We sell from a catalogue to small film crews, survey labs and media schools. They want a camera drone, a multirotor of the 700 mm class, that lifts a gimbal with a mirrorless camera, holds its place by satellite and compass, and brings the camera down safely if a motor stops. Users repair it themselves, so crash-prone pieces must come off outdoors. The pilot must tell nose from tail at a distance. It flies in dry weather, from grass and dusty ground, at 0 to 40 °C. It is a middle-priced product: cost matters, but not above the safety of the camera. We expect to sell 600 a year.

Users already own the gimbals and packs. The gimbals clamp on two parallel 10 mm round rails, 60 mm apart, and take 14.8 V at up to 3 A and a tilt signal. Two four-cell packs, each 5.2 Ah, 133 x 45 x 34 mm, with XT90 plugs, weigh 0.9 kg together.

| Target | Limit |
|---|---|
| Camera with gimbal | 0.7 kg |
| Between opposite motors | 700 mm |
| Circle over turning blades | 1.2 m at most |
| Height | 500 mm at most |
| Take-off mass, loaded | 5 kg at most |
| Full lift / take-off weight | at least 1.6 |
| One motor stopped | still hovers, to land |
| Hover on the two packs | at least 8 min |
| Full-throttle draw at 14.8 V | 2,013 W at most (68 A a pack) |
| Free height under the rails | at least 170 mm |
| Level drop, loaded | 100 mm without breakage |
| Change of propeller or leg | outdoors, with hand tools |

---

**Eight rotors on four arms**

The stopped motor settles the layout. Four large propellers on a 700 mm diagonal would lift the load efficiently, but with one motor gone a corner drops and the camera with it. I take eight rotors.

Eight arms in a flat ring are the obvious way. On a 700 mm circle neighbouring motors stand 2 x 350 x sin 22.5° = 268 mm apart, so propellers can be about 254 mm. Their total disc, 0.41 m², even beats what I end up with. But only 14 mm stays open between the two discs at the nose, so blades sweep right across the camera's forward view, and I pay for eight arms and eight roots. With 330 mm propellers and the same gap the ring grows to about 1,230 mm over the blades, past the limit.

So I put two motors back to back on each of four arms. Neighbouring axes are 495 mm apart, which leaves 165 mm between discs at the nose. The price is disturbed air at the lower rotors; I count a pair at 78 per cent of two free rotors.

Each rotor is to give 13 N at 6,500 rpm. Eight give 8 x 13 x 0.78 = 81 N. At the 5 kg limit that is 1.65 times the weight. I expect 2.36 kg bare and 3.96 kg loaded, and use 4.2 kg below, since leads tend to grow. Each arm then carries 10.3 N in hover. If one of its motors stops, the other must give all of it, at about 0.25 x 10.3 / 13 = 0.20 N m. That is under its 0.25 N m peak but over its 0.15 N m rating: torque enough to land, not to finish the shot. How long the winding stands that heat must still be worked out against the descent.

All upper rotors turn anticlockwise from above and all lower ones clockwise. Yaw comes from speeding up one level against the other, and every propeller nut, seen from its own end, tightens with an ordinary right-hand thread.

**Motor and current**

I drive directly, with no gearbox. A 2810 outrunner wound for 550 rpm/V gives 0.0174 N m/A, so 0.25 N m takes about 15 A with idle losses, and 550 x (14.8 - 15 x 0.17) = 6,700 rpm is there on a 14.8 V pack. Hover needs 0.11 to 0.13 N m. Each controller is a 30 A type that holds its motor to 16 A: 8 x 16 x 14.8 = 1,894 W. A 17 A limit would allow 8 x 17 x 14.8 = 2,013 W, exactly what the packs may give, with nothing left for the gimbal.

The shaft runs in two 684 bearings. An upper rotor pulls away from its base, so a clip and shim under the lower bearing take its thrust. A lower rotor pushes towards its base, and a collar on the same shaft takes that. One motor therefore serves both places. The lower bearing is pressed in after the bell, on both rings at once, so that no press force crosses the balls.

**An arm that houses its electronics**

A carbon tube would be light and stiff. But I want both controllers and all wires inside, out of the grass. Two 24 mm boards back to back need a 25.4 mm bore for their corners alone, before any component stands on them, and a tube needs separate mounts at both ends. At 2,400 arms a year I can pay for moulds, so the arm is two shells of 30 per cent glass-filled nylon with 2 mm walls. It tapers from 48 x 32 mm at the root to 23 x 17 mm at the neck and ends in a pod with a motor seat above and below. Slots in the shoulders ventilate the controllers.

Flight puts 26 N on the arm's end. Landing is worse. For the 100 mm drop I estimate 480 N on each foot, or 480 / 1.05 kg = 457 m/s². About 0.24 kg of motors and propellers then pulls the arm's end down with 110 N. At the vents, 150 mm inboard, that is 16 N m, or about 30 MPa if only the 12 mm wide crowns between the slots carried it. Moist nylon of this grade breaks at about 100 MPa, but notches at the slot ends, weld lines and the arm's spring aren't in my sum and must be added before release.

Bending also tries to slide one shell along the other. The upper shell therefore has a toothed tongue, and each of the five screws draws a cone into a socket, both without play. The screws alone would have to hold by friction.

**Clamping roots and legs**

Two 2 mm plates, 32 mm apart, hold the arm roots, with sixteen turned aluminium standoffs close beside them. Carbon plate would be stiffer, but it conducts and shields the receiver, and it costs more. Glass-epoxy does neither, and a board maker can drill and rout it. An aluminium block inside each root keeps the screws from crushing the hollow shells. Two pegs on the lower shell locate arm and leg bracket together.

The legs are moulded trusses, 20 mm wide at the top and 10 mm at the foot, each on two bolts in an aluminium channel under the root. They stay within 184 mm of the centre, and the blades begin at 185 mm, so no leg stands under a disc. The shells of the two rear arms are yellow and those of the front arms black, from the same moulds.

**Camera, packs and compass**

The rails hang in rubber grommets, which soften vibration, and a clamped collar outside each grommet keeps the rail in. The packs lie side by side under two straps on a raised deck.

One lead with 131 A would make 2 x 10⁻⁷ x 131 / 0.15 = 175 µT at 150 mm, over three times the earth's field. So every supply lead has its return close by, and the compass stands on a mast about 150 mm above the upper plate. Flats on the rod and a peg in the head keep its heading. Holding place is to be tested, with the compass read at hover and full current.

Power goes from a board to eight keyed plugs; the heavy copper it needs isn't in the model yet. The pack rail has no fuse, because a blown one would drop the craft; regulator and gimbal branches have 3 A fuses. A gimbal drawing 3 A leaves its fuse no reserve at 40 °C, so that branch needs a 5 A one and a socket to suit; its 20 AWG leads can stay.

**Building and mending**

Motors and controllers go into the shells first. Each arm is closed round its block, set on its pegs, held by its leg bracket and plugged in. Then come flight controller, upper plate with deck and mast foot, arm locks, mast, legs, rails and, after a bare motor run, propellers.

A motor is the awkward repair: the leg with its bracket and the upper plate come off, then the arm, and the arm is opened. If the bell sits tight, its bearings are renewed too. That is the price of closed wiring, but arms and motors are crash-prone too. Their repair outdoors is still undecided: either the root must release an arm with the upper plate in place, or the buyer must agree to a bench repair, which I have yet to ask.

**Check against the brief**

| Target | Verdict |
|---|---|
| Camera 0.7 kg | met in flight: included in the lift sums; rails and grommets in a drop are to be tested |
| 700 mm between motors | met |
| Users' gimbals and packs | met except for the gimbal's fuse: 10 mm rails at 60 mm, a fused 3 A socket with the tilt signal, room for two packs of 46 mm width, XT90 plugs |
| Circle 1.2 m | met: 1,030 mm |
| Height 500 mm | met: 420 mm |
| Take-off 5 kg | met by estimate: 4.0 to 4.2 kg, to be weighed |
| Lift 1.6 | met by sums: 1.97 at 4.2 kg, about 1.9 on packs down to 14.0 V; to be tested |
| One motor stopped | to be tested: about 12.5 N against 10.3 N on low packs, less what the dead propeller disturbs |
| Hover 8 min | to be tested: 80 per cent of 10.4 Ah at a cautious 55 A is 9 min |
| Draw 2,013 W | to be measured at both battery plugs, on fresh packs too. By sums it is within the limit at 14.8 V: 8 x 15 A x 14.8 V = 1,776 W, and under 50 W for gimbal and avionics; fresh packs at higher voltage give more watts and, with a 17 A limit and the gimbal, would give nearly 70 A a pack. That is over the 68 A allowed, so each controller holds its motor to 16 A, at the cost of a little lift on fresh packs: (8 x 16 + 3.2 for gimbal and avionics) / 2 = 65.6 A, which leaves a little for shunt errors and uneven packs |
| 170 mm under rails | met: 195 mm under the hangers |
| Drop 100 mm | to be tested: 480 N a foot against an estimated 520 N at buckling, the thinnest margin here; the leg must first be recalculated for moist nylon at 40 °C, and its chords thickened if it falls short |
| Propeller and leg | met: one nut, or two bolts; for arm and motor still undecided |
| Dust, grass, 0 to 40 °C | to be tested: speed controllers need varnish, not yet in the model; arms and motors open, so no rain |
| Nose from tail | to be tested at a distance |
| Middle price | not costed |

The moulded blade is the other compromise. Its trailing edge is 0.9 mm thick before a short bevel, and that costs some torque.

design.py (build123d, millimetres) builds the pieces and their assembly, and ends with product, the parts list, where each made piece names the folder of its shop programs. Its other words: bodies: what moves as one, the first standing still; joins: how the copies of a body hold; joints: a tree, each at 0 in the pose drawn; flexible: thin and springy; cables: drawn only; order: each copy with the way it comes from, and how far; show: about six seconds of the product at work; in_place: wound, tied or threaded where it sits; carries: the load of its use; yearly: how many are made in a year; spec: the ratings, loads, sizes and flows of such a product; drives: what moves each axis; tools: tool points with their payload; balances: it walks, flies, swims or balances. Part 1 of 3:

FILE: design.py
"""Coaxial eight-rotor camera drone, 700 mm class: four moulded arms between two plates, with two outrunners on each."""

import functools
from math import cos, pi, radians, sin, sqrt, tan

from build123d import *


# ---- Layout. The arms lie along X and Y; the hull's own X points aft, between the two yellow arms.
MOTOR_R = 350
ARM_Z = 242
AFT = 45
QUARTERS = (0, 90, 180, 270)
BLADE_ANGLES = (147, 52, 47, 138, 111, 59, 112, 22)
DRAFT, ROOT_FILLET = 1, 0.5
M3_CLEAR, M2_CLEAR = 3.4, 2.4
TAPPER_D, TAPPER_PILOT, TAPPER_CLEAR = 2.2, 1.75, 2.5  # ISO 7049 ST2.2
PILOT_RADII = (TAPPER_PILOT / 2 + 0.04, TAPPER_PILOT / 2 - 0.04)  # a cored pilot hole, mouth and floor

# ---- Plates and standoffs
PLATE_T, PLATE_GAP, PLATE_R = 2, 32, 100
TAB_END, TAB_ROOT, TAB_ROOT_HALF, TAB_END_HALF = 137, 90, 36, 31
PLATE_CORNER_R, TAIL_CORNER_R, WING_CUT = 4, 14, 34
NOTCH_X, NOTCH_HALF = 122, 12
STANDOFF_XS, STANDOFF_Y, STANDOFF_D = (95, 132), 27, 5
STANDOFF_THREAD, STANDOFF_DRILL = 7.5, 10
TIE_SLOT_R, TIE_SLOT = 72, (36, 4)
HATCH, HATCH_R = (120, 64), 24
TAIL_SLOT_AT, TAIL_SLOT, TAIL_SLOT_ANGLE = (49, 83), (30, 9), 120
BELLY_HOLE_D = 30
ROOT_BOLT_XS = (84, 130)
ROOT_PEG_XS, ROOT_PEG_D, ROOT_PEG_H, ROOT_PEG_HOLE_D = (94, 120), 4, 4, 4.2  # each arm's pegs locate it in the lower plate, and its leg bracket on both
PAYLOAD_HOLE_X, PAYLOAD_HOLE_D = -54, 10  # for the gimbal's leads
LOWER_Z, UPPER_Z = ARM_Z - PLATE_GAP / 2 - PLATE_T, ARM_Z + PLATE_GAP / 2  # undersides
FLOOR_Z, ROOF_Z = LOWER_Z + PLATE_T, UPPER_Z + PLATE_T  # upper faces

# ---- Arm shells. Rows: x, half width, height, shoulder across, shoulder up.
WALL = 2
ARM_START = 78
ARM_ROWS = [(TAB_END, 24, PLATE_GAP / 2, 4, 4), (161, 21.2, 15.2, 9, 8), (185, 18.7, 13.8, 11, 9.5), (209, 16.6, 12.5, 11, 9.5), (233, 14.9, 11.4, 10.6, 9.1),
            (257, 13.6, 10.5, 10.1, 8.6), (281, 12.6, 9.7, 9.5, 8), (305, 11.9, 9.1, 9.1, 7.5), (329, 11.5, 8.6, 8.9, 7.1)]
POD_R, POD_H, POD_BAND, POD_TOP_R, POD_BLEND = 28, 11.5, 4, 23.5, 5
RECESS_D, SEAT_Z, CLIP_RELIEF_D = 44, 9, 10
LEAD_SLOT_R, LEAD_SLOT = 21, (10, 9)
VENT_XS, VENT_Y, VENT, VENT_ANGLE = (184, 192, 200, 208), 11, (11, 2.6), 58
LIP_T, LIP_H, LIP_PLAY, LIP_SET = 0.85, 1.2, 0.2, 1.1
KEY_XS, KEY_ROOT, KEY_TIP, KEY_H = (150, 175, 200, 250), 10, 8, 2.6  # teeth of the tongue: their flanks seat without play and pass the seam's shear
SPIGOT_DS, SPIGOT_H = (4.3, 3.3), 3  # each screw draws a cone of the upper boss into the lower one, without play
BOSS_D, BOSS_PILOT_DEPTHS, WELL_D, WELL_BOSS_D = 6, (10.2, 7.8, 7.8, 7.8, 7.8), 4.8, 8
WELL_X, WELL_Z = 220, 6.5
NECK_SCREW_X, NECK_PAD_D, NECK_PAD_Z = 283, 6.5, 10.8
POD_SCREW_R, POD_SCREW_ANGLES = 19.7, (0, 110, 250)
RIB_T, RIB_XS, RIB_Z = 1.1, (234, 262, 294), 1.6
PHASE_D, PHASE_LANES, COMB_Z, COMB_GRIP = 2.2, (6.9, 4.7, -4.7), 4.8, 0.1  # the ribs are combs that grip the motor's leads clear of seam and screws
CRADLE_L, CRADLE_H, CRADLE_PLAY = 37, 3, 0.25

# ---- Root block, arm lock, motor seat plate
BLOCK_POST_D, BLOCK_WEB, BLOCK_FILLET = 8, 2.5, 1
BLOCK_H, BLOCK_THREAD, BLOCK_DRILL = PLATE_GAP - 2 * WALL, 8, 11
BLOCK_SPAN, BLOCK_X = ROOT_BOLT_XS[1] - ROOT_BOLT_XS[0], sum(ROOT_BOLT_XS) / 2
LOCK_PLAN = [(-12, 18), (6, 18), (20, 11)]  # half outline about its screw
LOCK_H, LOCK_WALL, LOCK_CORNER_R, LOCK_TAPER, LOCK_BOSS_D = 6, 1.8, 5, 10, 7.4
LOCK_GRIP, LOCK_GRIP_X = (11, 2, 2), 10.5
LOCK_KEY, LOCK_PLAY = (12, 1.3), 0.3
SEAT_PLATE_D, SEAT_PLATE_T = 32, 1.5

# ---- Motor: 2810 outrunner, 12 teeth, 14 poles. z counts from its seat in the pod.
MOTOR_HOLES = [(19 / 2, 45), (25 / 2, 135), (19 / 2, 225), (25 / 2, 315)]  # the 19 x 25 M3 motor pattern: radius, angle
BEARING_BORE, BEARING_D, BEARING_W, BEARING_RING_D = 4, 9, 4, 5.6  # 684ZZ
BEARING_SHIELD_GAP, BEARING_PLAY, BALL_D = 0.2, 0.01, 1.6
BASE_D, BASE_T = 34, 4.5
BASE_H, BASE_STEP_D, BASE_TUBE_D, BASE_BORE = 21, 12.5, 11, 7.6
BASE_NOTCH_W, BASE_NOTCH_R = 9, 8
STATOR_Z, STATOR_D, STATOR_H, STATOR_YOKE_D, TEETH = 8, 28, 10, 15, 12
TOOTH_W, SHOE_T, SHOE_ARC, COIL_OVER, COIL_ARC = 2, 1, 24, 2.3, 27
CAN_D, CAN_BORE, CAN_Z, CAN_TOP = 35, 32.6, 5.5, 20.5
POLES, AIR_GAP, MAGNET_ARC, GLUE = 14, 0.5, 20, 0.02
SHAFT_PRESS, BEARING_PRESS, RING_PLAY = 0.02, 0.01, 0.04  # on the diameter
CAP_SPIGOT_Z, CAP_INNER_D, CAP_CEILING = 17, 30, 22
MAGNET_TOP, MAGNET_NOTCH_W = 18.5, 5.75  # notches in the cap's spigot set the pole pitch
CAP_RIM_Z, CAP_KNEE, CAP_TOP_D, CAP_TOP = 22.5, (15, 23.5), 20, 28
WINDOWS, WINDOW_R, WINDOW_W, WINDOW_ARC = 6, 12.6, 4.5, 26
GRUB_Z, GRUB_L, GRUB_SEAT_D, GRUB_SEAT_W = 25.4, 5, 3.4, 2.8  # the grub screw seats in a groove of the shaft, which carries no torque
SHAFT_END, SHAFT_TOP, SHAFT_COLLAR_D = -3, 30, 5.5  # the cap is pressed home on the collar, which runs on the upper bearing
SHIM_T, SHIM_D = 0.5, 5.5  # picked from 0.3 to 0.7 in steps of 0.05, for an end float under 0.05
CLIP_GROOVE_D, CLIP_GROOVE_W, CLIP_D, CLIP_T = 3.2, 0.65, 7, 0.6  # DIN 6799 3.2
ADAPTER_T, ADAPTER_NECK_D, ADAPTER_PCD, ADAPTER_ANGLES = 2.5, 10.5, 15, (60, 180, 300)
ADAPTER_PILOT_D, ADAPTER_PILOT_DEPTH = 4.05, 2.5
PROP_SEAT_Z, STUD_D, STUD_TOP, STUD_THREAD = 37, 6, 55, 11.5  # M6 propeller stud
WASHER_D, WASHER_T, WASHER_BORE, WASHER_BEVEL = 16, 1.6, 6.2, 0.6
BREAK = 0.3

# ---- Propeller, 13 x 6.5. Rows: radius, leading edge, trailing edge, thickness.
PROP_PITCH, ROOT_SLOPE, BLADE_RISE = 165, 0.68, 2.5
EDGE_T, EDGE_LAND, EDGE_BEVEL = 0.9, 0.3, 0.5  # the mould fills no wall under 0.8, so the section ends in a short bevel down to the trailing edge's land
HUB_D, HUB_H, HUB_BORE, HUB_CORE = 20, 8, 6.05, (5.6, 7.6, 5.5)
BLADE_ROWS = [(5, 6.5, -6.5, 4), (21, 9.5, -6, 4), (37, 12, -9, 3.6), (53, 12, -12, 3.2), (69, 11.5, -13, 2.8), (85, 10.5, -12.5, 2.5),
              (101, 9.5, -11, 2.2), (117, 8, -9.5, 1.9), (133, 6.5, -7.5, 1.6), (149, 4.5, -5.5, 1.4), (165, 2.5, -3, 1.2)]
AEROFOIL = [(0.012, 0.31), (0.05, 0.59), (0.15, 0.89), (0.3, 1), (0.5, 0.88), (0.75, 0.52), (1, 0)]  # behind the round nose: share of the chord, share of the thickness
CAMBER, CAMBER_AT = 0.04, 0.4  # shares of the chord, as NACA 44

# ---- Legs, in the plane of their arm: x from the centre, z from the floor.
LEG_W, LEG_FOOT_W, LEG_TAPER_ZS = 20.2, 10, (10, 205)  # it narrows from the bracket to the foot
LEG_EYE_W, LEG_EYE_D, LEG_BOLT_XS, LEG_BOLT_Z = 20.8, 10, (92, 142), 214.5
LEG_OUTLINE = [(180.5, 8), (174.8, 120), (135.5, 213)], [(175.5, 8), (156.5, 120), (89, 213)]  # outer and inner arc
LEG_OPENING = [(180.2, 34), (171.2, 120), (129.8, 214)], [(178.4, 34), (160.8, 120), (93.7, 214)]
LEG_BRACES = [(159.5, 140, 4), (168.2, 115, 2.6)]  # upright: x, z of the middle, thickness
LEG_BAR_T, LEG_BRACE_L, LEG_FILLET = 4, 64, 0.7
LEG_GUSSET = [(135, 213), (144, 213), (143.5, 198)]  # it carries the outer chord into its eye
LEG_POCKETS = [(157.8, 124.8, 7, 102), (161.3, 153.5, 8, 100), (166.2, 101.2, 6, 98), (170.2, 127, 6, 98), (178.9, 21, 21, 87), (138.8, 207.2, 9, 122)]  # x, z, length, angle
LEG_POCKET_W, LEG_WEB = 2, 2
HOOK_AT, HOOK_R, HOOK_T, HOOK_W, HOOK_ARC = (165, 157), 5.2, 2.4, 6, (-10, 165)
FOOT_R, FOOT_D, FOOT_L, FOOT_HUB_D, FOOT_PEG_D, FOOT_CORE_D, SLEEVE_END = 178, 10, 40, 9.4, 7.4, 3.6, 1.2
SLEEVE_BORE = 7  # stretched over the peg
BRACKET_W, BRACKET_H, BRACKET_T, BRACKET_XS = 25, 15, 2, (79, 147.5)  # channel 25 x 15 x 2
BRACKET_END_R, BRACKET_WAIST = 5.5, (34, 5, 4.5)  # waist: length, depth, radius

# ---- Battery deck and straps, in the hull's axes. The loops take two four-cell packs side by side, each 46 wide at most (5.2 Ah: 133 x 45 x 34).
DECK, DECK_CUT, DECK_CORNER_R, DECK_WINDOW_D, DECK_BOLTS = (94, 120), 6, 3, 34, (60, 78)
SPACER_D, SPACER_H = 6, 3
DECK_Z = ROOF_Z + SPACER_H
LOOP_X, LOOP_Y, LOOP_SPAN, LOOP_POST_D, LOOP_H, LOOP_BAR, LOOP_PILOT_DEPTH = 25, 51, 32, 6, 7.6, (5.2, 4.3), 6.5
STRAP_W, STRAP_T, STRAP_SLIP = 18, 1.5, 3.8  # the straps lie at the aft end of their loops
STRAP_ARCH = [(LOOP_Y, 7.4), (43, 16), (29, 35), (6, 45), (-18, 41), (-44, 28), (-55, 14), (-LOOP_Y, 7.4)]  # across the hull, above the deck
STRAP_TAIL = [(6, 45), (-5, 37), (-8, 22), (-6, 6)]
GRIP_PAD, GRIP_PAD_Y, PAD_CORNER_R = (84, 14, 3), 26, 3  # thick enough to keep the packs off the screw heads

# ---- Mast and satellite puck
MAST_AT, MAST_D, MAST_SOCKET = (74, 74), 4, 10
MAST_FOOT_D, MAST_FOOT_T, MAST_FOOT_H, MAST_CONE_D, MAST_TIP_D, MAST_PCD = 28, 2.5, 16, 13, 7.5, 20
MAST_HEAD_D, MAST_HEAD_T, MAST_HEAD_H = 18, 2, 14
MAST_GRUB, MAST_GRUB_DEPTH, MAST_FLAT_X, MAST_FLAT_L = (2.5, 3), 5, 1.5, 4  # grub screws point aft and seat on two flats of the rod: they give the compass its heading
PUCK_PILOT, PUCK_PEG_X, PUCK_PEG_D, PUCK_PLAY = (1, 1.2), -6.5, 2, 0.1  # a ring centres the puck on the mast head and a peg clocks it
PUCK_Z, PUCK_D, PUCK_WALL, PUCK_BASE_H, PUCK_BASE_D = 408, 54, 1.5, 3.5, 49
PUCK_BAND, PUCK_SHOULDER, PUCK_COVER_H = 2.5, (19, 7), 8
PUCK_LIP, PUCK_LEDGE_D, PUCK_CABLE_AT, PUCK_CABLE_HOLE_D = (1, 1.2), 42, (13, -3), 3
GNSS_D, GNSS_T, GNSS_PATCH = 46, 1, (25, 4)
GNSS_PEG_R, GNSS_PEG_ANGLES, GNSS_POST_D = 20.5, (0, 150), 3  # two pegs let the module lie one way only
WRAP_Z, WRAP_L, WRAP_T, GNSS_CABLE_D = 323, 26, 1, 2.5

# ---- Payload rails: 10 mm tubes, 60 apart, in the hull's axes
RAIL_D, RAIL_BORE, RAIL_L, RAIL_Y, RAIL_DROP = 10, 8, 130, 30, 18
HANGER_X, HANGER_W, HANGER_T, HANGER_FOOT, HANGER_EYE_D, HANGER_BOLTS = 44, 22, 2, 15, 14, (9.5, 12)
HANGER_EYE_R, HANGER_TOE_R, GROMMET_D, GROMMET_BORE, GROMMET_LIP = 10, 2, 18, 9.8, 2
COLLAR_D, COLLAR_W, COLLAR_SLIT, COLLAR_SCREW_R, COLLAR_SEAT = 20, 6, 1, 7.3, 3  # a clamping collar outside each grommet keeps the rail in

# ---- Boards and avionics
BOARD_T = 1.6
PACK_VOLTS, MOTOR_AMPS, ESC_AMPS = 14.8, 16, 30  # four cells; the limit at which a controller holds its motor; that controller's rating
ESC, ESC_X, ESC_Z, ESC_CORNER_R = (64, 24), 172, 2.5, 1.5
ESC_SCREW_XS, ESC_POST_D, ESC_PILOT_DEPTH = (-28.5, 0), 4.8, 8.5
ESC_SUPPLY, ESC_PHASES, ESC_SIGNAL, WIRE_HOLE_D = [(-28, 7.5), (-28, -7.5)], [(28.5, 7.5), (28.5, 0), (28.5, -7.5)], [(-21.5, 1.27), (-21.5, -1.27)], 2
BARRIER_PLAN, BARRIER_T, BARRIER_CORNER_R = [(-37, 21.5), (-31, 21.5), (-31, 13), (35, 13)], 1.5, 1.5  # a rubber sheet between the two controllers, nipped by their screw heads
PDB_FLATS, PDB_TAIL, PDB_TAIL_HALF, PDB_HOLES, PDB_CORNER_R = 88, 72, 24, 45, 2
PDB_SOCKET_Y, SOCKET_HOLE_D = 9, 1.9  # two sockets face each arm
PDB_PACK_X, PDB_PACK_YS, PACK_HOLE_D = 56, (-16.5, -5.5, 5.5, 16.5), 4.2
PACK_D, TIE_X, TIE_BAND, TIE_HEAD, TIE_HOLE_D = 5.4, 66, (2.5, 1), (4.5, 4.5, 3.5), 3.2  # a tie holds each pair of pack leads to the board
TIE_Y, TIE_SPAN = sum(PDB_PACK_YS[2:]) / 2, PDB_PACK_YS[3] - PDB_PACK_YS[2] + PACK_D
PDB_AUX, PDB_PAYLOAD, PDB_GAUGE = [(-41, -4), (-41, -8)], [(-41, 4), (-41, 8)], (40, 10)  # minus and plus of regulator and gimbal; the pack gauge
PDB_Z = FLOOR_Z + SPACER_H
FC, FC_PAD, FC_SOCKET_DEPTH = (45, 33, 16), (40, 28, 2), 6
FC_Z = PDB_Z + BOARD_T + FC_PAD[2]
SERVO_PLUG, PIN_PITCH, SERVO_KEY, SERVO_PITCH, SERVO_GRIP = (14, 2.5), 2.54, 0.8, 3.2, 0.04  # two cut corners key each plug
REAR_PINS, REAR_PITCH = (3, 3, 5, 4, 3), 5.6  # receiver, gimbal, lamp, puck, power
RECEIVER, RECEIVER_Y = (40, 22, 11), -68
REGULATOR, REGULATOR_X = (26, 40, 11), -79
LAMP, LAMP_X, LAMP_DOME_D, LAMP_PAD_T = (25, 25, 7), 112, 12, 1.5  # its pad lifts the Micro-USB socket 5 above the plate, for a plug 8.5 thick
PAYLOAD_SOCKET, PAYLOAD_SOCKET_X = (14, 10, 6), -66
XT90, XT90_PITCH, XT90_PIN_D, XT90_KEY = (21, 10, 21), 10.9, 4.5, 3  # Amass XT90: wide, thick, long
XT30, XT30_PITCH, XT30_PIN_D, XT30_KEY = (10.2, 5.2), 5, 2, 1.5  # Amass XT30
XT30_BODY, XT30_NOSE, XT30_PLUG, XT30_WALL, XT30_LEG, XT30_GRIP = 9, 5, 10.5, 0.7, (1.6, 7.5, 2.4), 0.04  # leg: across, behind the face, long
TAPER = tan(radians(DRAFT))
UP = (Align.CENTER, Align.CENTER, Align.MIN)
DOWN = (Align.CENTER, Align.CENTER, Align.MAX)


def polar(r, angle):
    return (r * cos(radians(angle)), r * sin(radians(angle)))


def turn(point, angle):
    """A point of the plan, turned about the centre."""
    c, s = polar(1, angle)
    return (point[0] * c - point[1] * s, point[0] * s + point[1] * c)


def corners(length, width):
    return [(i * length / 2, j * width / 2) for i, j in ((1, 1), (-1, 1), (-1, -1), (1, -1))]


def half_section(points):
    """The section of a round piece, from (radius, z) points."""
    with BuildSketch(Plane.XZ) as section:
        with BuildLine():
            Polyline(points, close=True)
        make_face()
    return section.sketch


STANDOFFS = [turn((x, side * STANDOFF_Y), a) for a in QUARTERS for x in STANDOFF_XS for side in (1, -1)]
INNER_BOLTS, OUTER_BOLTS = ([polar(x, a) for a in QUARTERS] for x in ROOT_BOLT_XS)
PEG_HOLES = [polar(x, a) for a in QUARTERS for x in ROOT_PEG_XS]
DECK_HOLES = [turn(p, AFT) for p in corners(*DECK_BOLTS)]
MAST_HOLES = [(MAST_AT[0] + x, MAST_AT[1] + y) for x, y in (polar(MAST_PCD / 2, a) for a in QUARTERS)]
HANGER_HOLES = [turn((i * (HANGER_X + HANGER_BOLTS[0]), j * RAIL_Y + k * HANGER_BOLTS[1] / 2), AFT) for i in (1, -1) for j in (1, -1) for k in (1, -1)]
PDB_BOLTS = corners(PDB_HOLES, PDB_HOLES)
PDB_ESC_PADS = [turn((PDB_FLATS / 2 - XT30_LEG[1], side * PDB_SOCKET_Y + pole * XT30_PITCH / 2), a) for a in QUARTERS for side in (1, -1) for pole in (1, -1)]  # plus, minus of each socket
PDB_PACK_PADS = [turn((PDB_PACK_X, y), AFT) for y in PDB_PACK_YS]
TIE_HOLES = [turn((TIE_X, i * TIE_Y + j * (TIE_SPAN + TIE_BAND[1]) / 2), AFT) for i in (1, -1) for j in (1, -1)]
PDB_AUX_PADS, PDB_PAYLOAD_PADS = ([turn(p, AFT) for p in pads] for pads in (PDB_AUX, PDB_PAYLOAD))
LOOPS = corners(2 * LOOP_X, 2 * LOOP_Y)
LOOP_HOLES = [(x + side * LOOP_SPAN / 2, y) for x, y in LOOPS for side in (1, -1)]
MOTOR_BOLTS = [polar(r, a) for r, a in MOTOR_HOLES]
ADAPTER_BOLTS = [polar(ADAPTER_PCD / 2, a) for a in ADAPTER_ANGLES]
POD_SCREWS = [(MOTOR_R + x, y) for x, y in (polar(POD_SCREW_R, a) for a in POD_SCREW_ANGLES)]
SHELL_SCREWS = [(WELL_X, 0), (NECK_SCREW_X, 0)] + POD_SCREWS
BARRIER_OUTLINE = [(x, -y) for x, y in BARRIER_PLAN] + BARRIER_PLAN[::-1]
GNSS_PEGS = [polar(GNSS_PEG_R, a) for a in GNSS_PEG_ANGLES]


# ---------------------------------------------------------------- centre plates

def plate_outline(wings):
    """A disc with a tab for each arm and a square tail; the lower plate has a wing at each side."""
    with BuildSketch() as plan:
        Circle(PLATE_R)
        with PolarLocations(0, 4):
            Polygon((TAB_ROOT, -TAB_ROOT_HALF), (TAB_END, -TAB_END_HALF), (TAB_END, TAB_END_HALF), (TAB_ROOT, TAB_ROOT_HALF), align=None)
        with Locations((PLATE_R / 2, PLATE_R / 2)):
            RectangleRounded(PLATE_R, PLATE_R, TAIL_CORNER_R)
        if wings:
            with PolarLocations(0, 2, start_angle=90):
                Polygon((0, 0), (PLATE_R, 0), (PLATE_R, PLATE_R - WING_CUT), (PLATE_R - WING_CUT, PLATE_R), (0, PLATE_R), align=None)
        else:
            with PolarLocations(NOTCH_X, 4):
                Rectangle(TAB_END, 2 * NOTCH_HALF, align=(Align.MIN, Align.CENTER), mode=Mode.SUBTRACT)
        fillet([v for v in plan.vertices() if min(v.X, v.Y) < PLATE_R - TAIL_CORNER_R - 1], PLATE_CORNER_R)
    return plan.sketch


@functools.cache
def make_upper_plate():
    with BuildPart() as plate:
        extrude(plate_outline(wings=False), PLATE_T)
        with BuildSketch():
            RectangleRounded(*HATCH, HATCH_R, rotation=AFT)
            with PolarLocations(TIE_SLOT_R, 4):
                SlotOverall(*TIE_SLOT, rotation=90)
            with Locations(TAIL_SLOT_AT):
                SlotOverall(*TAIL_SLOT, rotation=TAIL_SLOT_ANGLE)
        extrude(amount=PLATE_T, mode=Mode.SUBTRACT)
        with Locations(STANDOFFS + INNER_BOLTS + DECK_HOLES + MAST_HOLES):
            Hole(M3_CLEAR / 2)
    return plate.part


@functools.cache
def make_lower_plate():
    with BuildPart() as plate:
        extrude(plate_outline(wings=True), PLATE_T)
        with BuildSketch():
            Circle(BELLY_HOLE_D / 2)
            with Locations(polar(LAMP_X, AFT)):
                Circle(LAMP_DOME_D / 2)
            with Locations(polar(PAYLOAD_HOLE_X, AFT)):
                Circle(PAYLOAD_HOLE_D / 2)
            with PolarLocations(TIE_SLOT_R, 4):
                SlotOverall(*TIE_SLOT, rotation=90)
        extrude(amount=PLATE_T, mode=Mode.SUBTRACT)
        with Locations(STANDOFFS + INNER_BOLTS + OUTER_BOLTS + PDB_BOLTS + HANGER_HOLES):
            Hole(M3_CLEAR / 2)
        with Locations(PEG_HOLES):
            Hole(ROOT_PEG_HOLE_D / 2)
    return plate.part


@functools.cache
def make_battery_deck():
    with BuildPart() as deck:
        with BuildSketch() as plan:
            Rectangle(*DECK)
            chamfer(plan.vertices(), DECK_CUT)
            fillet(plan.vertices(), DECK_CORNER_R)
            Circle(DECK_WINDOW_D / 2, mode=Mode.SUBTRACT)
        extrude(amount=PLATE_T)
        with Locations(corners(*DECK_BOLTS)):
            Hole(M3_CLEAR / 2)
        with Locations(LOOP_HOLES):
            Hole(TAPPER_CLEAR / 2)
    return deck.part


def make_standoff():
    with BuildPart() as post:
        Cylinder(STANDOFF_D / 2, PLATE_GAP)
        chamfer(post.edges().filter_by(GeomType.CIRCLE), BREAK)
        for end in (Plane.XY, -Plane.XY):
            with Locations(end.offset(PLATE_GAP / 2)):
                CounterBoreHole(2.5 / 2, 3 / 2, STANDOFF_THREAD, STANDOFF_DRILL)
    return post.part


# ---------------------------------------------------------------- arms

def arm_section(x, half, high, across, up, inset=0, drop=0):
    """Half of the arm's section: drafted sides, round shoulders and a flat crown."""
    half, high, across, up = half - inset, high - inset, across - inset, up - inset
    side = lambda z: half - z * TAPER * 1.5
    with BuildSketch(Plane.YZ.offset(x)) as section:
        with BuildLine():
            for s in (1, -1):
                Line((s * side(-drop), -drop), (s * side(high - up), high - up))
                Bezier((s * side(high - up), high - up), (s * side(high), high), (s * (half - across), high), weights=[1, 0.7, 1])
            Line((half - across, high), (across - half, high))
            Line((side(-drop), -drop), (-side(-drop), -drop))
        make_face()
    return section.sketch.face()


def pod_section(inset=0, drop=0):
    r = POD_R - inset
    with BuildSketch(Plane.XZ.shift_origin((MOTOR_R, 0, 0))) as section:
        with BuildLine():
            band = Line((r + drop * TAPER, -drop), (r - POD_BAND * TAPER, POD_BAND))
            if inset:
                shoulder = TangentArc(band @ 1, (POD_TOP_R + 1, SEAT_Z - WALL), tangent=band % 1)
                Polyline(shoulder @ 1, (0, SEAT_Z - WALL), (0, -drop), band @ 0)
            else:
                shoulder = TangentArc(band @ 1, (POD_TOP_R, POD_H), tangent=band % 1)
                Polyline(shoulder @ 1, (0, POD_H), (0, 0), band @ 0)
        make_face()
    return section.sketch


POD_AXIS = Axis((MOTOR_R, 0, 0), (0, 0, 1))
SPIGOT_SLOPE, SOCKET_H = (SPIGOT_DS[0] - SPIGOT_DS[1]) / 2 / SPIGOT_H, SPIGOT_H + LIP_PLAY


def arm_body(inset=0, drop=0):
    """Half an arm from the root to the pod; with an inset, the room inside it."""
    sections = [arm_section(*row, inset, drop) for row in ARM_ROWS]
    with BuildPart() as body:
        loft(sections)
        extrude(sections[0], TAB_END - ARM_START + drop, dir=(-1, 0, 0))
        revolve(pod_section(inset, drop), POD_AXIS)
    return body.part


def seam_plan(inset):
    """The arm's outline at the seam, set in from the outside."""
    edge = [(x, half - inset) for x, half, *_ in ARM_ROWS]
    with BuildSketch() as plan:
        with BuildLine():
            Spline(edge)
            Spline([(x, -y) for x, y in edge])
            Line(edge[-1], (edge[-1][0], -edge[-1][1]))
            Polyline(edge[0], (ARM_START, edge[0][1]), (ARM_START, -edge[0][1]), (edge[0][0], -edge[0][1]))
        make_face()
        with Locations((MOTOR_R, 0)):
            Circle(POD_R - inset)
    return plan.sketch


@functools.cache
def arm_skin(upper):
    with BuildPart() as skin:
        add(arm_body())
        fillet([edge for edge in skin.edges().filter_by(GeomType.BSPLINE) if edge.bounding_box().min.X > MOTOR_R - POD_R], POD_BLEND)
        if not upper:
            with Locations([(x, 0, PLATE_GAP / 2) for x in ROOT_PEG_XS]):
                Cone(ROOT_PEG_D / 2, ROOT_PEG_D / 2 - ROOT_PEG_H * TAPER, ROOT_PEG_H, align=UP)
            chamfer(skin.edges().group_by(Axis.Z)[-1], 0.5)
            with Locations((NECK_SCREW_X, 0, NECK_PAD_Z)):
                Cone(NECK_PAD_D / 2 + 0.3, NECK_PAD_D / 2, WALL, align=DOWN)
        with Locations((MOTOR_R, 0, SEAT_Z)):
            Cone(RECESS_D / 2, RECESS_D / 2 + 0.3, POD_H - SEAT_Z + 1, align=UP, mode=Mode.SUBTRACT)
    return skin.part


@functools.cache
def arm_room(upper):
    """The room in a shell, less its bosses, posts and ribs."""
    top, esc_top = PLATE_GAP / 2, ESC_Z + BOARD_T
    with BuildPart() as room:
        add(arm_body(WALL, 1))
        with Locations(SHELL_SCREWS):
            Cone(BOSS_D / 2, BOSS_D / 2 + top * TAPER, top, align=UP, mode=Mode.SUBTRACT)
        with Locations([(ESC_X + x, 0, esc_top) for x in ESC_SCREW_XS]):
            Cone(ESC_POST_D / 2, ESC_POST_D / 2 + top * TAPER, top, align=UP, mode=Mode.SUBTRACT)
            Cone(*PILOT_RADII, ESC_PILOT_DEPTH, align=UP)
        with BuildSketch(Plane.XY.offset(RIB_Z)):
            with Locations([(x, 0) for x in RIB_XS]):
                Rectangle(RIB_T, 2 * POD_R)
        extrude(amount=top, taper=-DRAFT / 2, mode=Mode.SUBTRACT)
        for lanes in (PHASE_LANES[:2], PHASE_LANES[2:]):
            with Locations([(x, sum(lanes) / len(lanes), COMB_Z) for x in RIB_XS]):
                Box(2 * RIB_T, len(lanes) * PHASE_D - COMB_GRIP, COMB_Z, align=DOWN)
        with Locations([(BLOCK_X, s * ((BLOCK_WEB + RIB_T) / 2 + CRADLE_PLAY), top - WALL - CRADLE_H) for s in (1, -1)]):
            Box(CRADLE_L, RIB_T, top, align=UP, mode=Mode.SUBTRACT)
        if upper:
            for place, depth in zip(SHELL_SCREWS, BOSS_PILOT_DEPTHS):
                with Locations(place):
                    Cone(*PILOT_RADII, depth, align=UP)
        else:
            with Locations((WELL_X, 0, WELL_Z - WALL)):
                Cone(WELL_BOSS_D / 2, WELL_BOSS_D / 2 + top * TAPER, top, align=UP, mode=Mode.SUBTRACT)
            with Locations(SHELL_SCREWS):
                Cone(SPIGOT_DS[0] / 2, SPIGOT_DS[0] / 2 - SPIGOT_SLOPE * SOCKET_H, SOCKET_H, align=UP)
    return room.part


@functools.cache
def arm_openings(upper):
    """Vents, the slot for the motor's leads, and the screw holes."""
    top = PLATE_GAP / 2 + 1
    with BuildPart() as openings:
        with BuildSketch(Plane.XY.offset(top)):
            for s in (1, -1):
                with Locations([(x, s * VENT_Y) for x in VENT_XS]):
                    SlotOverall(VENT[0] + 0.3, VENT[1] + 0.3, rotation=-s * VENT_ANGLE)
            with Locations((MOTOR_R - LEAD_SLOT_R, 0)):
                RectangleRounded(*LEAD_SLOT, 2)
        extrude(amount=-(top - ESC_Z), taper=DRAFT)
        with Locations((MOTOR_R, 0, SEAT_Z - WALL - 1)):
            Cylinder(CLIP_RELIEF_D / 2, 2 * WALL, align=UP)
            with Locations(MOTOR_BOLTS):
                Cylinder(M3_CLEAR / 2, 2 * WALL, align=UP)
        with Locations([(x, 0, top) for x in ROOT_BOLT_XS]):
            Cylinder(M3_CLEAR / 2, 2 * WALL, align=DOWN)
        if not upper:
            with Locations([(x, y, SOCKET_H) for x, y in SHELL_SCREWS]):
                Cone(TAPPER_CLEAR / 2, TAPPER_CLEAR / 2 + 0.1, NECK_PAD_Z - SOCKET_H + 0.5, align=UP)
            with Locations((WELL_X, 0, WELL_Z)):
                Cone(WELL_D / 2, WELL_D / 2 + 0.1, top - WELL_Z, align=UP)
    return openings.part


def seam_teeth(play):
    """The tongue seen from the side, hanging from z = 0."""
    slope = (KEY_ROOT - KEY_TIP) / 2 / (KEY_H - LIP_H)
    with BuildSketch(Plane.XZ) as side:
        Rectangle(2 * MOTOR_R, LIP_H + play, align=(Align.MIN, Align.MAX))
        with Locations([(x, 0) for x in KEY_XS]):
            root, tip = KEY_ROOT / 2 + slope * LIP_H, KEY_TIP / 2 - slope * play
            Polygon((root, 0), (-root, 0), (-tip, -KEY_H - play), (tip, -KEY_H - play), align=None)
    return side.sketch


@functools.cache
def arm_lip():
    """The upper shell's toothed tongue and the cones on its bosses, which lead the halves together."""
    with BuildPart() as lip:
        with BuildSketch():
            add(seam_plan(LIP_SET))
            add(seam_plan(LIP_SET + LIP_T), mode=Mode.SUBTRACT)
        extrude(amount=-2 * KEY_H)
        extrude(seam_teeth(0), 2 * POD_R, both=True, mode=Mode.INTERSECT)
        with Locations(SHELL_SCREWS):
            Cone(SPIGOT_DS[1] / 2, SPIGOT_DS[0] / 2, SPIGOT_H, align=DOWN)
            Cone(PILOT_RADII[0] + 0.03, PILOT_RADII[0], SPIGOT_H, align=DOWN, mode=Mode.SUBTRACT)
    return lip.part


@functools.cache
def arm_rebate():
    """The step in the lower shell's rim that takes the tongue."""
    with BuildPart() as rebate:
        with BuildSketch():
            add(seam_plan(LIP_SET - LIP_PLAY))
            add(seam_plan(WALL + 0.5), mode=Mode.SUBTRACT)
        extrude(amount=2 * KEY_H)
        extrude(Rot(180, 0, 0) * seam_teeth(LIP_PLAY), 2 * POD_R, both=True, mode=Mode.INTERSECT)
    return rebate.part


@functools.cache
def make_upper_shell():
    with BuildPart() as shell:
        add(arm_skin(True))
        add(arm_room(True), mode=Mode.SUBTRACT)
        add(arm_openings(True), mode=Mode.SUBTRACT)
        add(arm_lip())
    return shell.part


@functools.cache
def make_lower_shell():
    with BuildPart() as shell:
        add(arm_skin(False))
        add(arm_room(False), mode=Mode.SUBTRACT)
        add(arm_openings(False), mode=Mode.SUBTRACT)
        add(arm_rebate(), mode=Mode.SUBTRACT)
    return shell.part


def block_plan():
    with BuildSketch() as plan:
        Rectangle(BLOCK_SPAN, BLOCK_WEB)
        with GridLocations(BLOCK_SPAN, 0, 2, 1):
            Circle(BLOCK_POST_D / 2)
        fillet([v for v in plan.vertices() if abs(v.Y) > 1], BLOCK_FILLET)
    return plan.sketch


def make_root_block():
    with BuildPart() as block:
        extrude(block_plan(), BLOCK_H / 2, both=True)
        for end in (Plane.XY, -Plane.XY):
            with Locations(end.offset(BLOCK_H / 2)), GridLocations(BLOCK_SPAN, 0, 2, 1):
                CounterBoreHole(2.5 / 2, 3 / 2, BLOCK_THREAD, BLOCK_DRILL)
    return block.part


def make_arm_lock():
    """It lies on the upper plate, keys into its notch and is screwed down onto the arm."""
    ceiling = LOCK_H - LOCK_WALL
    with BuildPart() as lock:
        with BuildSketch() as plan:
            Polygon(*[(x, -y) for x, y in LOCK_PLAN], *LOCK_PLAN[::-1], align=None)
            fillet(plan.vertices(), LOCK_CORNER_R)
        extrude(amount=LOCK_H, taper=LOCK_TAPER)
        fillet(lock.edges().group_by(Axis.Z)[-1], LOCK_WALL)
        with BuildSketch():
            add(plan.sketch)
            offset(amount=-LOCK_WALL)
        extrude(amount=ceiling, taper=LOCK_TAPER, mode=Mode.SUBTRACT)
        with BuildSketch(Plane.XY.offset(ceiling)):
            Circle(LOCK_BOSS_D / 2)
            with GridLocations(0, 2 * (NOTCH_HALF - LOCK_PLAY) - LOCK_KEY[1], 1, 2):
                Rectangle(*LOCK_KEY)
        extrude(amount=-(ceiling + PLATE_T), taper=DRAFT)
        fillet(lock.edges().filter_by_position(Axis.Z, ceiling - 0.01, ceiling + 0.01).filter_by(Plane.XY), ROOT_FILLET)
        with BuildSketch(Plane.XY.offset(LOCK_H)):
            with Locations((LOCK_GRIP_X, 0)):
                SlotOverall(*LOCK_GRIP[:2])
        extrude(amount=LOCK_GRIP[2], taper=5)
        with Locations((0, 0, -PLATE_T)):
            Cone(M3_CLEAR / 2, M3_CLEAR / 2 + 0.1, LOCK_H + PLATE_T, align=UP, mode=Mode.SUBTRACT)
    return lock.part


def make_barrier():
    """Its ears lie between the walls of the arm, just outboard of the root block."""
    with BuildPart() as sheet:
        with BuildSketch() as plan:
            Polygon(*BARRIER_OUTLINE, align=None)
            fillet(plan.vertices(), BARRIER_CORNER_R)
        extrude(amount=BARRIER_T)
    return sheet.part


def make_seat_plate():
    with BuildPart() as plate:
        Cylinder(SEAT_PLATE_D / 2, SEAT_PLATE_T, align=UP)
        Hole(CLIP_RELIEF_D / 2)
        with Locations(MOTOR_BOLTS):
            Hole(M3_CLEAR / 2)
    return plate.part


# ---------------------------------------------------------------- motors

BASE_OUTSIDE = [(BASE_TUBE_D / 2 - BREAK, BASE_H), (BASE_TUBE_D / 2, BASE_H - BREAK), (BASE_TUBE_D / 2, STATOR_Z), (BASE_STEP_D / 2, STATOR_Z),
                (BASE_STEP_D / 2, BASE_T), (BASE_D / 2 - BREAK, BASE_T), (BASE_D / 2, BASE_T - BREAK), (BASE_D / 2, BREAK), (BASE_D / 2 - BREAK, 0)]
BEARING_SEAT_R = (BEARING_D - BEARING_PRESS) / 2  # N7
BASE_LOWER_SEAT = [(BEARING_SEAT_R + BREAK, 0), (BEARING_SEAT_R, BREAK), (BEARING_SEAT_R, BEARING_W), (BASE_BORE / 2, BEARING_W)]
BASE_UPPER_SEAT = [(r, BASE_H - z) for r, z in BASE_LOWER_SEAT]
CAP_BORE, CAP_SPIGOT_D = BEARING_BORE - SHAFT_PRESS, CAN_BORE - RING_PLAY
CAP_OUTSIDE = [(CAP_TOP_D / 2, CAP_TOP), CAP_KNEE, (CAN_D / 2, CAP_RIM_Z), (CAN_D / 2, CAN_TOP)]
CAP_SPIGOT = [(CAP_SPIGOT_D / 2 - BREAK, CAP_SPIGOT_Z), (CAP_SPIGOT_D / 2, CAP_SPIGOT_Z + BREAK), (CAP_SPIGOT_D / 2, CAN_TOP), (CAN_D / 2, CAN_TOP)]
CAP_UNDERSIDE = [(CAP_INNER_D / 2, CAP_SPIGOT_Z), (CAP_INNER_D / 2, CAP_CEILING), (CAP_BORE / 2 + BREAK, CAP_CEILING), (CAP_BORE / 2, CAP_CEILING + BREAK)]
ADAPTER_OUTSIDE = [(STUD_D / 2 - 0.7, STUD_TOP), (STUD_D / 2, STUD_TOP - 0.7), (STUD_D / 2, PROP_SEAT_Z), (ADAPTER_NECK_D / 2, PROP_SEAT_Z),
                   (ADAPTER_NECK_D / 2, CAP_TOP + ADAPTER_T), (CAP_TOP_D / 2 - BREAK, CAP_TOP + ADAPTER_T), (CAP_TOP_D / 2, CAP_TOP + ADAPTER_T - BREAK), (CAP_TOP_D / 2, CAP_TOP)]


def make_motor_base():
    with BuildPart() as base:
        revolve(half_section(BASE_OUTSIDE + BASE_LOWER_SEAT + BASE_UPPER_SEAT[::-1]), Axis.Z)
        with BuildSketch():
            with Locations((-BASE_D / 2, 0)):
                SlotOverall(BASE_D - 2 * BASE_NOTCH_R, BASE_NOTCH_W)
        extrude(amount=BASE_T, mode=Mode.SUBTRACT)
        with Locations(MOTOR_BOLTS):
            Hole(3 / 2)
    return base.part


def make_bell_cap():
    with BuildPart() as cap:
        revolve(half_section([(CAP_BORE / 2, CAP_TOP)] + CAP_OUTSIDE + CAP_SPIGOT[-2::-1] + CAP_UNDERSIDE), Axis.Z)
        with BuildSketch(Plane.XY.offset(CAP_CEILING)):
            with BuildLine(mode=Mode.PRIVATE) as centre:
                CenterArc((0, 0), WINDOW_R, -WINDOW_ARC / 2, WINDOW_ARC)
            with PolarLocations(0, WINDOWS):
                SlotArc(centre.line.edge(), WINDOW_W)
        extrude(amount=CAP_TOP - CAP_CEILING, mode=Mode.SUBTRACT)
        with Locations((0, 0, MAGNET_TOP)), PolarLocations(CAP_SPIGOT_D / 2, POLES):
            Box(MAGNET_NOTCH_W, MAGNET_NOTCH_W, MAGNET_TOP - CAP_SPIGOT_Z, align=DOWN, mode=Mode.SUBTRACT)
        with Locations(ADAPTER_BOLTS):
            Hole(2 / 2)
        with Locations(Plane.YZ.shift_origin((0, 0, GRUB_Z))):
            Cylinder(3 / 2, WINDOW_R, align=UP, mode=Mode.SUBTRACT)
    return cap.part


def make_flux_ring():
    with BuildPart() as ring:
        with Locations((0, 0, CAN_Z)):
            Cylinder(CAN_D / 2, CAN_TOP - CAN_Z, align=UP)
        Hole(CAN_BORE / 2)
        chamfer(ring.edges().group_by(Axis.Z)[-1].sort_by(SortBy.RADIUS)[0], BREAK)
    return ring.part


def make_shaft():
    with BuildPart() as shaft:
        with Locations((0, 0, SHAFT_END)):
            Cylinder(BEARING_BORE / 2, SHAFT_TOP - SHAFT_END, align=UP)
        chamfer(shaft.edges().filter_by(GeomType.CIRCLE), BREAK)
        with Locations((0, 0, BASE_H)):
            Cylinder(SHAFT_COLLAR_D / 2, CAP_CEILING - BASE_H, align=UP)
        for top, d, wide in ((-SHIM_T, CLIP_GROOVE_D, CLIP_GROOVE_W), (GRUB_Z + GRUB_SEAT_W / 2, GRUB_SEAT_D, GRUB_SEAT_W)):
            with BuildSketch(Plane.XY.offset(top)):
                Circle(BEARING_BORE / 2)
                Circle(d / 2, mode=Mode.SUBTRACT)
            extrude(amount=-wide, mode=Mode.SUBTRACT)
    return shaft.part


def make_prop_adapter():
    with BuildPart() as adapter:
        revolve(half_section([(0, STUD_TOP)] + ADAPTER_OUTSIDE + [(0, CAP_TOP)]), Axis.Z)
        with Locations((0, 0, CAP_TOP)):
            Cylinder(ADAPTER_PILOT_D / 2, ADAPTER_PILOT_DEPTH, align=UP, mode=Mode.SUBTRACT)
        with Locations(ADAPTER_BOLTS):
            Hole(M2_CLEAR / 2)
    return adapter.part


def make_prop_washer():
    with BuildPart() as washer:
        Cylinder(WASHER_D / 2, WASHER_T, align=UP)
        chamfer(washer.edges().group_by(Axis.Z)[-1], WASHER_BEVEL)
        Hole(WASHER_BORE / 2)
    return washer.part


def sector(inner, outer, arc):
    with BuildSketch() as piece:
        with BuildLine():
            a, b = (CenterArc((0, 0), r, -arc / 2, arc) for r in (inner, outer))
            Line(a @ 0, b @ 0)
            Line(a @ 1, b @ 1)
        make_face()
    return piece.sketch


@functools.cache
def make_stator():
    shoe = sector(STATOR_D / 2 - SHOE_T, STATOR_D / 2, SHOE_ARC)
    with BuildPart() as stack:
        with BuildSketch(Plane.XY.offset(STATOR_Z)):
            Circle(STATOR_YOKE_D / 2)
            with PolarLocations(0, TEETH):
                Rectangle((STATOR_D - SHOE_T) / 2, TOOTH_W, align=(Align.MIN, Align.CENTER))
                add(shoe)
            Circle(BASE_TUBE_D / 2 + GLUE, mode=Mode.SUBTRACT)
        extrude(amount=STATOR_H)
    return stack.part


def make_winding():
    inner, outer = STATOR_YOKE_D / 2 + 0.2, STATOR_D / 2 - SHOE_T - 0.2
    with BuildPart() as winding:
        ends = []
        for r in (inner, outer):
            with BuildSketch(Plane.YZ.offset(r), mode=Mode.PRIVATE) as turns:
                with Locations((0, STATOR_Z + STATOR_H / 2)):
                    SlotOverall(STATOR_H + 2 * COIL_OVER, 2 * r * tan(radians(COIL_ARC / 2)), rotation=90)
            ends.append(turns.sketch.face())
        coil = loft(ends, mode=Mode.PRIVATE)
        with PolarLocations(0, TEETH):
            add(coil)
        with Locations((0, 0, STATOR_Z - COIL_OVER / 2 - 0.3)):
            Cylinder(inner + 2, 1)
            Cylinder(inner + 1, 1, mode=Mode.SUBTRACT)
        add(make_stator(), mode=Mode.SUBTRACT)
    return winding.part


def make_magnet():
    with BuildPart() as magnet:
        extrude(Plane.XY.offset(STATOR_Z) * sector(STATOR_D / 2 + AIR_GAP, CAN_BORE / 2 - GLUE, MAGNET_ARC), MAGNET_TOP - STATOR_Z, dir=(0, 0, 1))
    return magnet.part


# ---------------------------------------------------------------- propellers

def chord_height(r, y):
    """Height of the chord at that radius: a true helix outboard, level where it enters the hub."""
    if r < HUB_D / 2:
        return 0
    return min(r / (2 * HUB_D), 1) * BLADE_RISE + y * min(PROP_PITCH / (2 * pi * r), ROOT_SLOPE)


def mean_line(t):
    """Height of the cambered middle line over the chord, both as shares of the chord."""
    return CAMBER * (1 - ((t - CAMBER_AT) / (CAMBER_AT if t < CAMBER_AT else 1 - CAMBER_AT)) ** 2)


def blade_section(r, lead, trail, thick):
    """One curve runs from the trailing bevel over the back, round the nose and along the face."""
    def spot(t, share, side):
        y, half = lead + (trail + EDGE_BEVEL - lead) * t, (share * (thick - EDGE_T * 0.3) + EDGE_T * t) / 2
        return (y, chord_height(r, y) + (lead - trail) * mean_line((lead - y) / (lead - trail)) + side * half)
    points = [spot(t, share, 1) for t, share in AEROFOIL[::-1]] + [spot(0, 0, 1)] + [spot(t, share, -1) for t, share in AEROFOIL]
    steps = [1 - sqrt(t) for t, _ in AEROFOIL[::-1]] + [1] + [1 + sqrt(t) for t, _ in AEROFOIL]
    with BuildSketch(Plane.YZ.offset(r)) as section:
        with BuildLine():
            add(Edge.make_spline([Vector(p) for p in points], parameters=steps))
            Polyline(points[-1], *[(trail, chord_height(r, trail) + side * EDGE_LAND / 2) for side in (-1, 1)], points[0])
        make_face()
    return section.sketch.face()


@functools.cache
def make_upper_propeller():
    """It turns anticlockwise, seen from above."""
    sections = [blade_section(*row) for row in BLADE_ROWS]
    inner, outer, deep = HUB_CORE
    low = -HUB_H / 2
    with BuildPart() as propeller:
        blade = loft(sections, mode=Mode.PRIVATE)
        with PolarLocations(0, 2):
            add(blade)
        rim = HUB_D / 2 - HUB_H / 2 * TAPER * 2
        revolve(half_section([(0, low), (rim, low), (HUB_D / 2, 0), (rim, -low), (0, -low)]), Axis.Z)
        revolve(half_section([(inner, low), (outer, low), (outer - 0.2, low + deep), (inner + 0.2, low + deep)]), Axis.Z, mode=Mode.SUBTRACT)
        Hole(HUB_BORE / 2)
    return propeller.part


@functools.cache
def make_lower_propeller():
    """It turns clockwise, seen from above."""
    with BuildPart() as propeller:
        add(mirror(make_upper_propeller(), Plane.XZ, mode=Mode.PRIVATE))
    return propeller.part


# ---------------------------------------------------------------- legs

def between_arcs(outer, inner, grow):
    """The crescent between two arcs, each moved out by grow."""
    with BuildSketch() as crescent:
        with BuildLine():
            arcs = []
            for points, way in ((outer, 1), (inner, -1)):
                centre = ThreePointArc(points, mode=Mode.PRIVATE).arc_center
                arcs.append(ThreePointArc([Vector(p) + (Vector(p) - centre).normalized() * way * grow for p in points]))
            for end in (0, 1):
                Line(arcs[0] @ end, arcs[1] @ end)
        make_face()
    return crescent.sketch


def leg_outline(inset):
    crescent = between_arcs(*LEG_OUTLINE, -inset)
    with BuildSketch() as outline:
        Polygon(*LEG_GUSSET[::-1], align=None)
        if inset:
            offset(amount=-inset, kind=Kind.INTERSECTION)
        add(crescent)
        with Locations((sum(LEG_BOLT_XS) / 2, LEG_BOLT_Z)):
            Rectangle(LEG_BOLT_XS[1] - LEG_BOLT_XS[0], LEG_BAR_T - 2 * inset)
        with Locations([(x, LEG_BOLT_Z) for x in LEG_BOLT_XS]):
            Circle(LEG_EYE_D / 2 - inset)
        with Locations((FOOT_R, FOOT_D / 2)):
            Circle(FOOT_HUB_D / 2 - inset)
    return outline.sketch.face()


def leg_windows(grow):
    crescent = between_arcs(*LEG_OPENING, grow)
    with BuildSketch() as windows:
        add(crescent)
        with Locations((sum(LEG_BOLT_XS) / 2, LEG_BOLT_Z)):
            Rectangle(LEG_BRACE_L, LEG_BAR_T - 2 * grow, mode=Mode.SUBTRACT)
        for x, z, thick in LEG_BRACES:
            with Locations((x, z)):
                Rectangle(thick - 2 * grow, LEG_BRACE_L, mode=Mode.SUBTRACT)
        fillet([v for v in windows.vertices() if v.Y > 2 * FOOT_L], LEG_FILLET + grow)
    return windows.sketch.faces().sort_by(Axis.Y)

@functools.cache
def make_leg():
    """It lies flat: X outward, Y up, Z across."""
    lean, side = LEG_W / 2 * TAPER, Pos(0, 0, LEG_W / 2)
    outline = [leg_outline(0), side * leg_outline(lean)]
    windows = [(middle, side * edge) for middle, edge in zip(leg_windows(0), leg_windows(lean))]
    peg, (low, high) = FOOT_L / 2 - SLEEVE_END, LEG_TAPER_ZS
    with BuildPart() as leg:
        loft(outline, ruled=True)
        with BuildSketch(Plane.YZ):
            Polygon((0, LEG_FOOT_W / 2), (low, LEG_FOOT_W / 2), (high, LEG_W / 2), (high, LEG_W), (0, LEG_W), align=None)
        extrude(amount=2 * FOOT_R, mode=Mode.SUBTRACT)
        with BuildSketch():
            with BuildLine(mode=Mode.PRIVATE) as hook:
                CenterArc(HOOK_AT, HOOK_R, *HOOK_ARC)
            SlotArc(hook.line.edge(), HOOK_T)
        extrude(amount=HOOK_W / 2, taper=DRAFT)
        for window in windows:
            loft(window, ruled=True, mode=Mode.SUBTRACT)
        with BuildSketch(Plane.XY.offset(LEG_WEB / 2)):
            for x, z, length, angle in LEG_POCKETS:
                with Locations((x, z)):
                    SlotOverall(length, LEG_POCKET_W, rotation=angle)
        extrude(amount=LEG_W / 2, taper=-DRAFT, mode=Mode.SUBTRACT)
        with Locations([(x, LEG_BOLT_Z) for x in LEG_BOLT_XS]):
            Cylinder(LEG_EYE_D / 2 - 0.5, LEG_EYE_W / 2, align=UP)
            Cone(M3_CLEAR / 2, M3_CLEAR / 2 + 0.1, LEG_EYE_W / 2, align=UP, mode=Mode.SUBTRACT)
        with Locations((FOOT_R, FOOT_D / 2)):
            Cone(FOOT_PEG_D / 2 + 0.2, FOOT_PEG_D / 2, peg, align=UP)
            Cone(FOOT_CORE_D / 2, FOOT_CORE_D / 2 + 0.2, peg, align=UP, mode=Mode.SUBTRACT)
        mirror(about=Plane.XY)
    return leg.part


def make_foot_sleeve():
    length = (FOOT_L - LEG_FOOT_W) / 2
    with BuildPart() as sleeve:
        Cylinder(FOOT_D / 2, length, align=UP)
        fillet(sleeve.edges().group_by(Axis.Z)[-1], 1)
        Cylinder(SLEEVE_BORE / 2, length - SLEEVE_END, align=UP, mode=Mode.SUBTRACT)
    return sleeve.part


def bracket_side():
    """A cheek's outline; y = 0 is the face that lies under the plate."""
    start, end = BRACKET_XS
    with BuildSketch() as side:
        with Locations((start, 0)):
            Rectangle(end - start, BRACKET_H, align=(Align.MIN, Align.MAX))
        fillet(side.vertices().group_by(Axis.Y)[0], BRACKET_END_R)
        with Locations((sum(LEG_BOLT_XS) / 2, -BRACKET_H)):
            RectangleRounded(BRACKET_WAIST[0], 2 * BRACKET_WAIST[1], BRACKET_WAIST[2], mode=Mode.SUBTRACT)
    return side.sketch


def make_leg_bracket():
    with BuildPart() as bracket:
        extrude(Plane.XZ * bracket_side(), BRACKET_W / 2, both=True)
        with Locations((BRACKET_XS[0], 0, -BRACKET_T)):
            Box(BRACKET_XS[1], BRACKET_W - 2 * BRACKET_T, BRACKET_H, align=(Align.MIN, Align.CENTER, Align.MAX), mode=Mode.SUBTRACT)
        with Locations([(x, 0) for x in ROOT_BOLT_XS]):
            Hole(M3_CLEAR / 2)
        with Locations([(x, 0) for x in ROOT_PEG_XS]):
            Hole(ROOT_PEG_HOLE_D / 2)
        with Locations(Plane.XZ), Locations([(x, LEG_BOLT_Z - LOWER_Z) for x in LEG_BOLT_XS]):
            Cylinder(M3_CLEAR / 2, BRACKET_W, mode=Mode.SUBTRACT)
    return bracket.part


# ---------------------------------------------------------------- straps, mast, rails

def make_strap_loop():
    wide, thick = LOOP_BAR
    with BuildPart() as loop:
        with GridLocations(LOOP_SPAN, 0, 2, 1):
            Cylinder(LOOP_POST_D / 2, LOOP_H, align=UP)
        fillet(loop.edges().group_by(Axis.Z)[-1], 0.8)
        with BuildSketch(Plane.YZ):
            with Locations((0, LOOP_H - 0.8 - thick / 2)):
                RectangleRounded(wide, thick, 1.2)
        extrude(amount=LOOP_SPAN / 2, both=True)
        with GridLocations(LOOP_SPAN, 0, 2, 1):
            Cylinder(TAPPER_PILOT / 2, LOOP_PILOT_DEPTH, align=UP, mode=Mode.SUBTRACT)
    return loop.part


def make_strap():
    wide, thick = LOOP_BAR
    bar_z = LOOP_H - 0.8 - thick / 2
    with BuildPart() as strap:
        with BuildSketch(Plane.YZ):
            for run in (STRAP_ARCH, STRAP_TAIL):
                with BuildLine(mode=Mode.PRIVATE) as middle:
                    Spline(run)
                trace(middle.line.edges(), STRAP_T)
            with Locations([(s * LOOP_Y, bar_z) for s in (1, -1)]):
                RectangleRounded(wide + 2 * STRAP_T, thick + 2 * STRAP_T, 1.2 + STRAP_T)
                RectangleRounded(wide, thick, 1.2, mode=Mode.SUBTRACT)
        extrude(amount=STRAP_W / 2, both=True)
    return strap.part


def pad(length, width, thick):
    with BuildPart() as foam:
        with BuildSketch():
            RectangleRounded(length, width, PAD_CORNER_R)
        extrude(amount=thick)
    return foam.part


def make_grip_pad():
    return pad(*GRIP_PAD)


def make_damping_pad():
    return pad(*FC_PAD)


def make_lamp_pad():
    with BuildPart() as foam:
        add(pad(*LAMP[:2], LAMP_PAD_T))
        Hole(LAMP_DOME_D / 2)
    return foam.part


MAST_BORE = MAST_D + 0.1
MAST_FOOT_OUTSIDE = [(MAST_TIP_D / 2, MAST_FOOT_H), (MAST_CONE_D / 2, MAST_FOOT_T), (MAST_FOOT_D / 2 - BREAK, MAST_FOOT_T), (MAST_FOOT_D / 2, MAST_FOOT_T - BREAK), (MAST_FOOT_D / 2, 0)]
MAST_HEAD_OUTSIDE = [(MAST_TIP_D / 2 - BREAK, MAST_HEAD_H), (MAST_TIP_D / 2, MAST_HEAD_H - BREAK), (MAST_TIP_D / 2, MAST_HEAD_T + 2), (MAST_HEAD_D / 2, MAST_HEAD_T), (MAST_HEAD_D / 2, 0)]
MAST_Z = ROOF_Z + MAST_FOOT_H - MAST_SOCKET
MAST_L = PUCK_Z - MAST_HEAD_H + MAST_SOCKET - MAST_Z
MAST_FLAT_ZS = (MAST_SOCKET - MAST_GRUB_DEPTH, MAST_L - MAST_SOCKET + MAST_GRUB_DEPTH)


def make_mast_foot():
    with BuildPart() as foot:
        revolve(half_section([(0, MAST_FOOT_H)] + MAST_FOOT_OUTSIDE + [(0, 0)]), Axis.Z)
        with Locations((0, 0, MAST_FOOT_H)):
            Hole(MAST_BORE / 2, MAST_SOCKET)
        with PolarLocations(MAST_PCD / 2, 4):
            Hole(M3_CLEAR / 2)
        with Locations(Rot(0, 0, AFT)), Locations(Plane.YZ.shift_origin((0, 0, MAST_FOOT_H - MAST_GRUB_DEPTH))):
            Cylinder(MAST_GRUB[0] / 2, MAST_CONE_D / 2, align=UP, mode=Mode.SUBTRACT)
    return foot.part


def make_mast_head():
    with BuildPart() as head:
        revolve(half_section([(0, MAST_HEAD_H)] + MAST_HEAD_OUTSIDE + [(0, 0)]), Axis.Z)
        with Locations((0, 0, MAST_HEAD_H)):
            Hole(MAST_BORE / 2, MAST_SOCKET)
        with Locations(Plane.YZ.shift_origin((0, 0, MAST_HEAD_H - MAST_GRUB_DEPTH))):
            Cylinder(MAST_GRUB[0] / 2, MAST_TIP_D, align=UP, mode=Mode.SUBTRACT)
        with Locations((PUCK_PEG_X, 0)):
            Hole((PUCK_PEG_D + PUCK_PLAY) / 2)
    return head.part


def make_puck_base():
    """Its X points aft."""
    r, (lip_t, lip_h) = PUCK_D / 2, PUCK_LIP
    lip = r - PUCK_WALL - LIP_PLAY
    with BuildPart() as base:
        revolve(half_section([(0, 0), (PUCK_BASE_D / 2, 0), (r, PUCK_BASE_H - 1), (r, PUCK_BASE_H), (lip, PUCK_BASE_H), (lip - 0.1, PUCK_BASE_H + lip_h), (lip - lip_t, PUCK_BASE_H + lip_h),
                              (lip - lip_t - 0.1, PUCK_BASE_H - 1), (PUCK_BASE_D / 2 - 1.2, PUCK_WALL), (0, PUCK_WALL)]), Axis.Z)
        with BuildSketch(Plane.XY.offset(PUCK_WALL)):
            Circle(PUCK_LEDGE_D / 2)
            Circle(PUCK_LEDGE_D / 2 - 1, mode=Mode.SUBTRACT)
        extrude(amount=PUCK_BASE_H - PUCK_WALL)
        fillet(base.edges().filter_by_position(Axis.Z, PUCK_WALL - 0.01, PUCK_WALL + 0.01).filter_by(Plane.XY), ROOT_FILLET)
        with Locations([(x, y, PUCK_WALL) for x, y in GNSS_PEGS]):
            Cylinder(GNSS_POST_D / 2, PUCK_BASE_H - PUCK_WALL, align=UP)
        with Locations([(x, y, PUCK_BASE_H) for x, y in GNSS_PEGS]):
            Cone(PUCK_PEG_D / 2, PUCK_PEG_D / 2 - 0.2, GNSS_T, align=UP)
        seat, (pilot_t, pilot_h) = MAST_HEAD_D / 2 + PUCK_PLAY, PUCK_PILOT
        revolve(half_section([(seat, 0), (seat + 0.2, -pilot_h), (seat + pilot_t, -pilot_h), (seat + pilot_t + 0.2, 0)]), Axis.Z)
        with Locations((PUCK_PEG_X, 0)):
            Cone(PUCK_PEG_D / 2 - 0.1, PUCK_PEG_D / 2, MAST_HEAD_T, align=DOWN)
        with Locations(PUCK_CABLE_AT):
            Hole(PUCK_CABLE_HOLE_D / 2)
    return base.part


def puck_section(inset):
    r, (shoulder_r, shoulder_z) = PUCK_D / 2 - inset, PUCK_SHOULDER
    with BuildSketch(Plane.XZ) as section:
        with BuildLine():
            band = Line((r, 0), (r - 0.1, PUCK_BAND - inset / 2))
            slope = RadiusArc(band @ 1, (shoulder_r - inset / 4, shoulder_z - inset), -20)
            crown = TangentArc((0, PUCK_COVER_H - inset), slope @ 1, tangent=(1, 0))
            Polyline(crown @ 0, (0, 0), band @ 0)
        make_face()
    return section.sketch
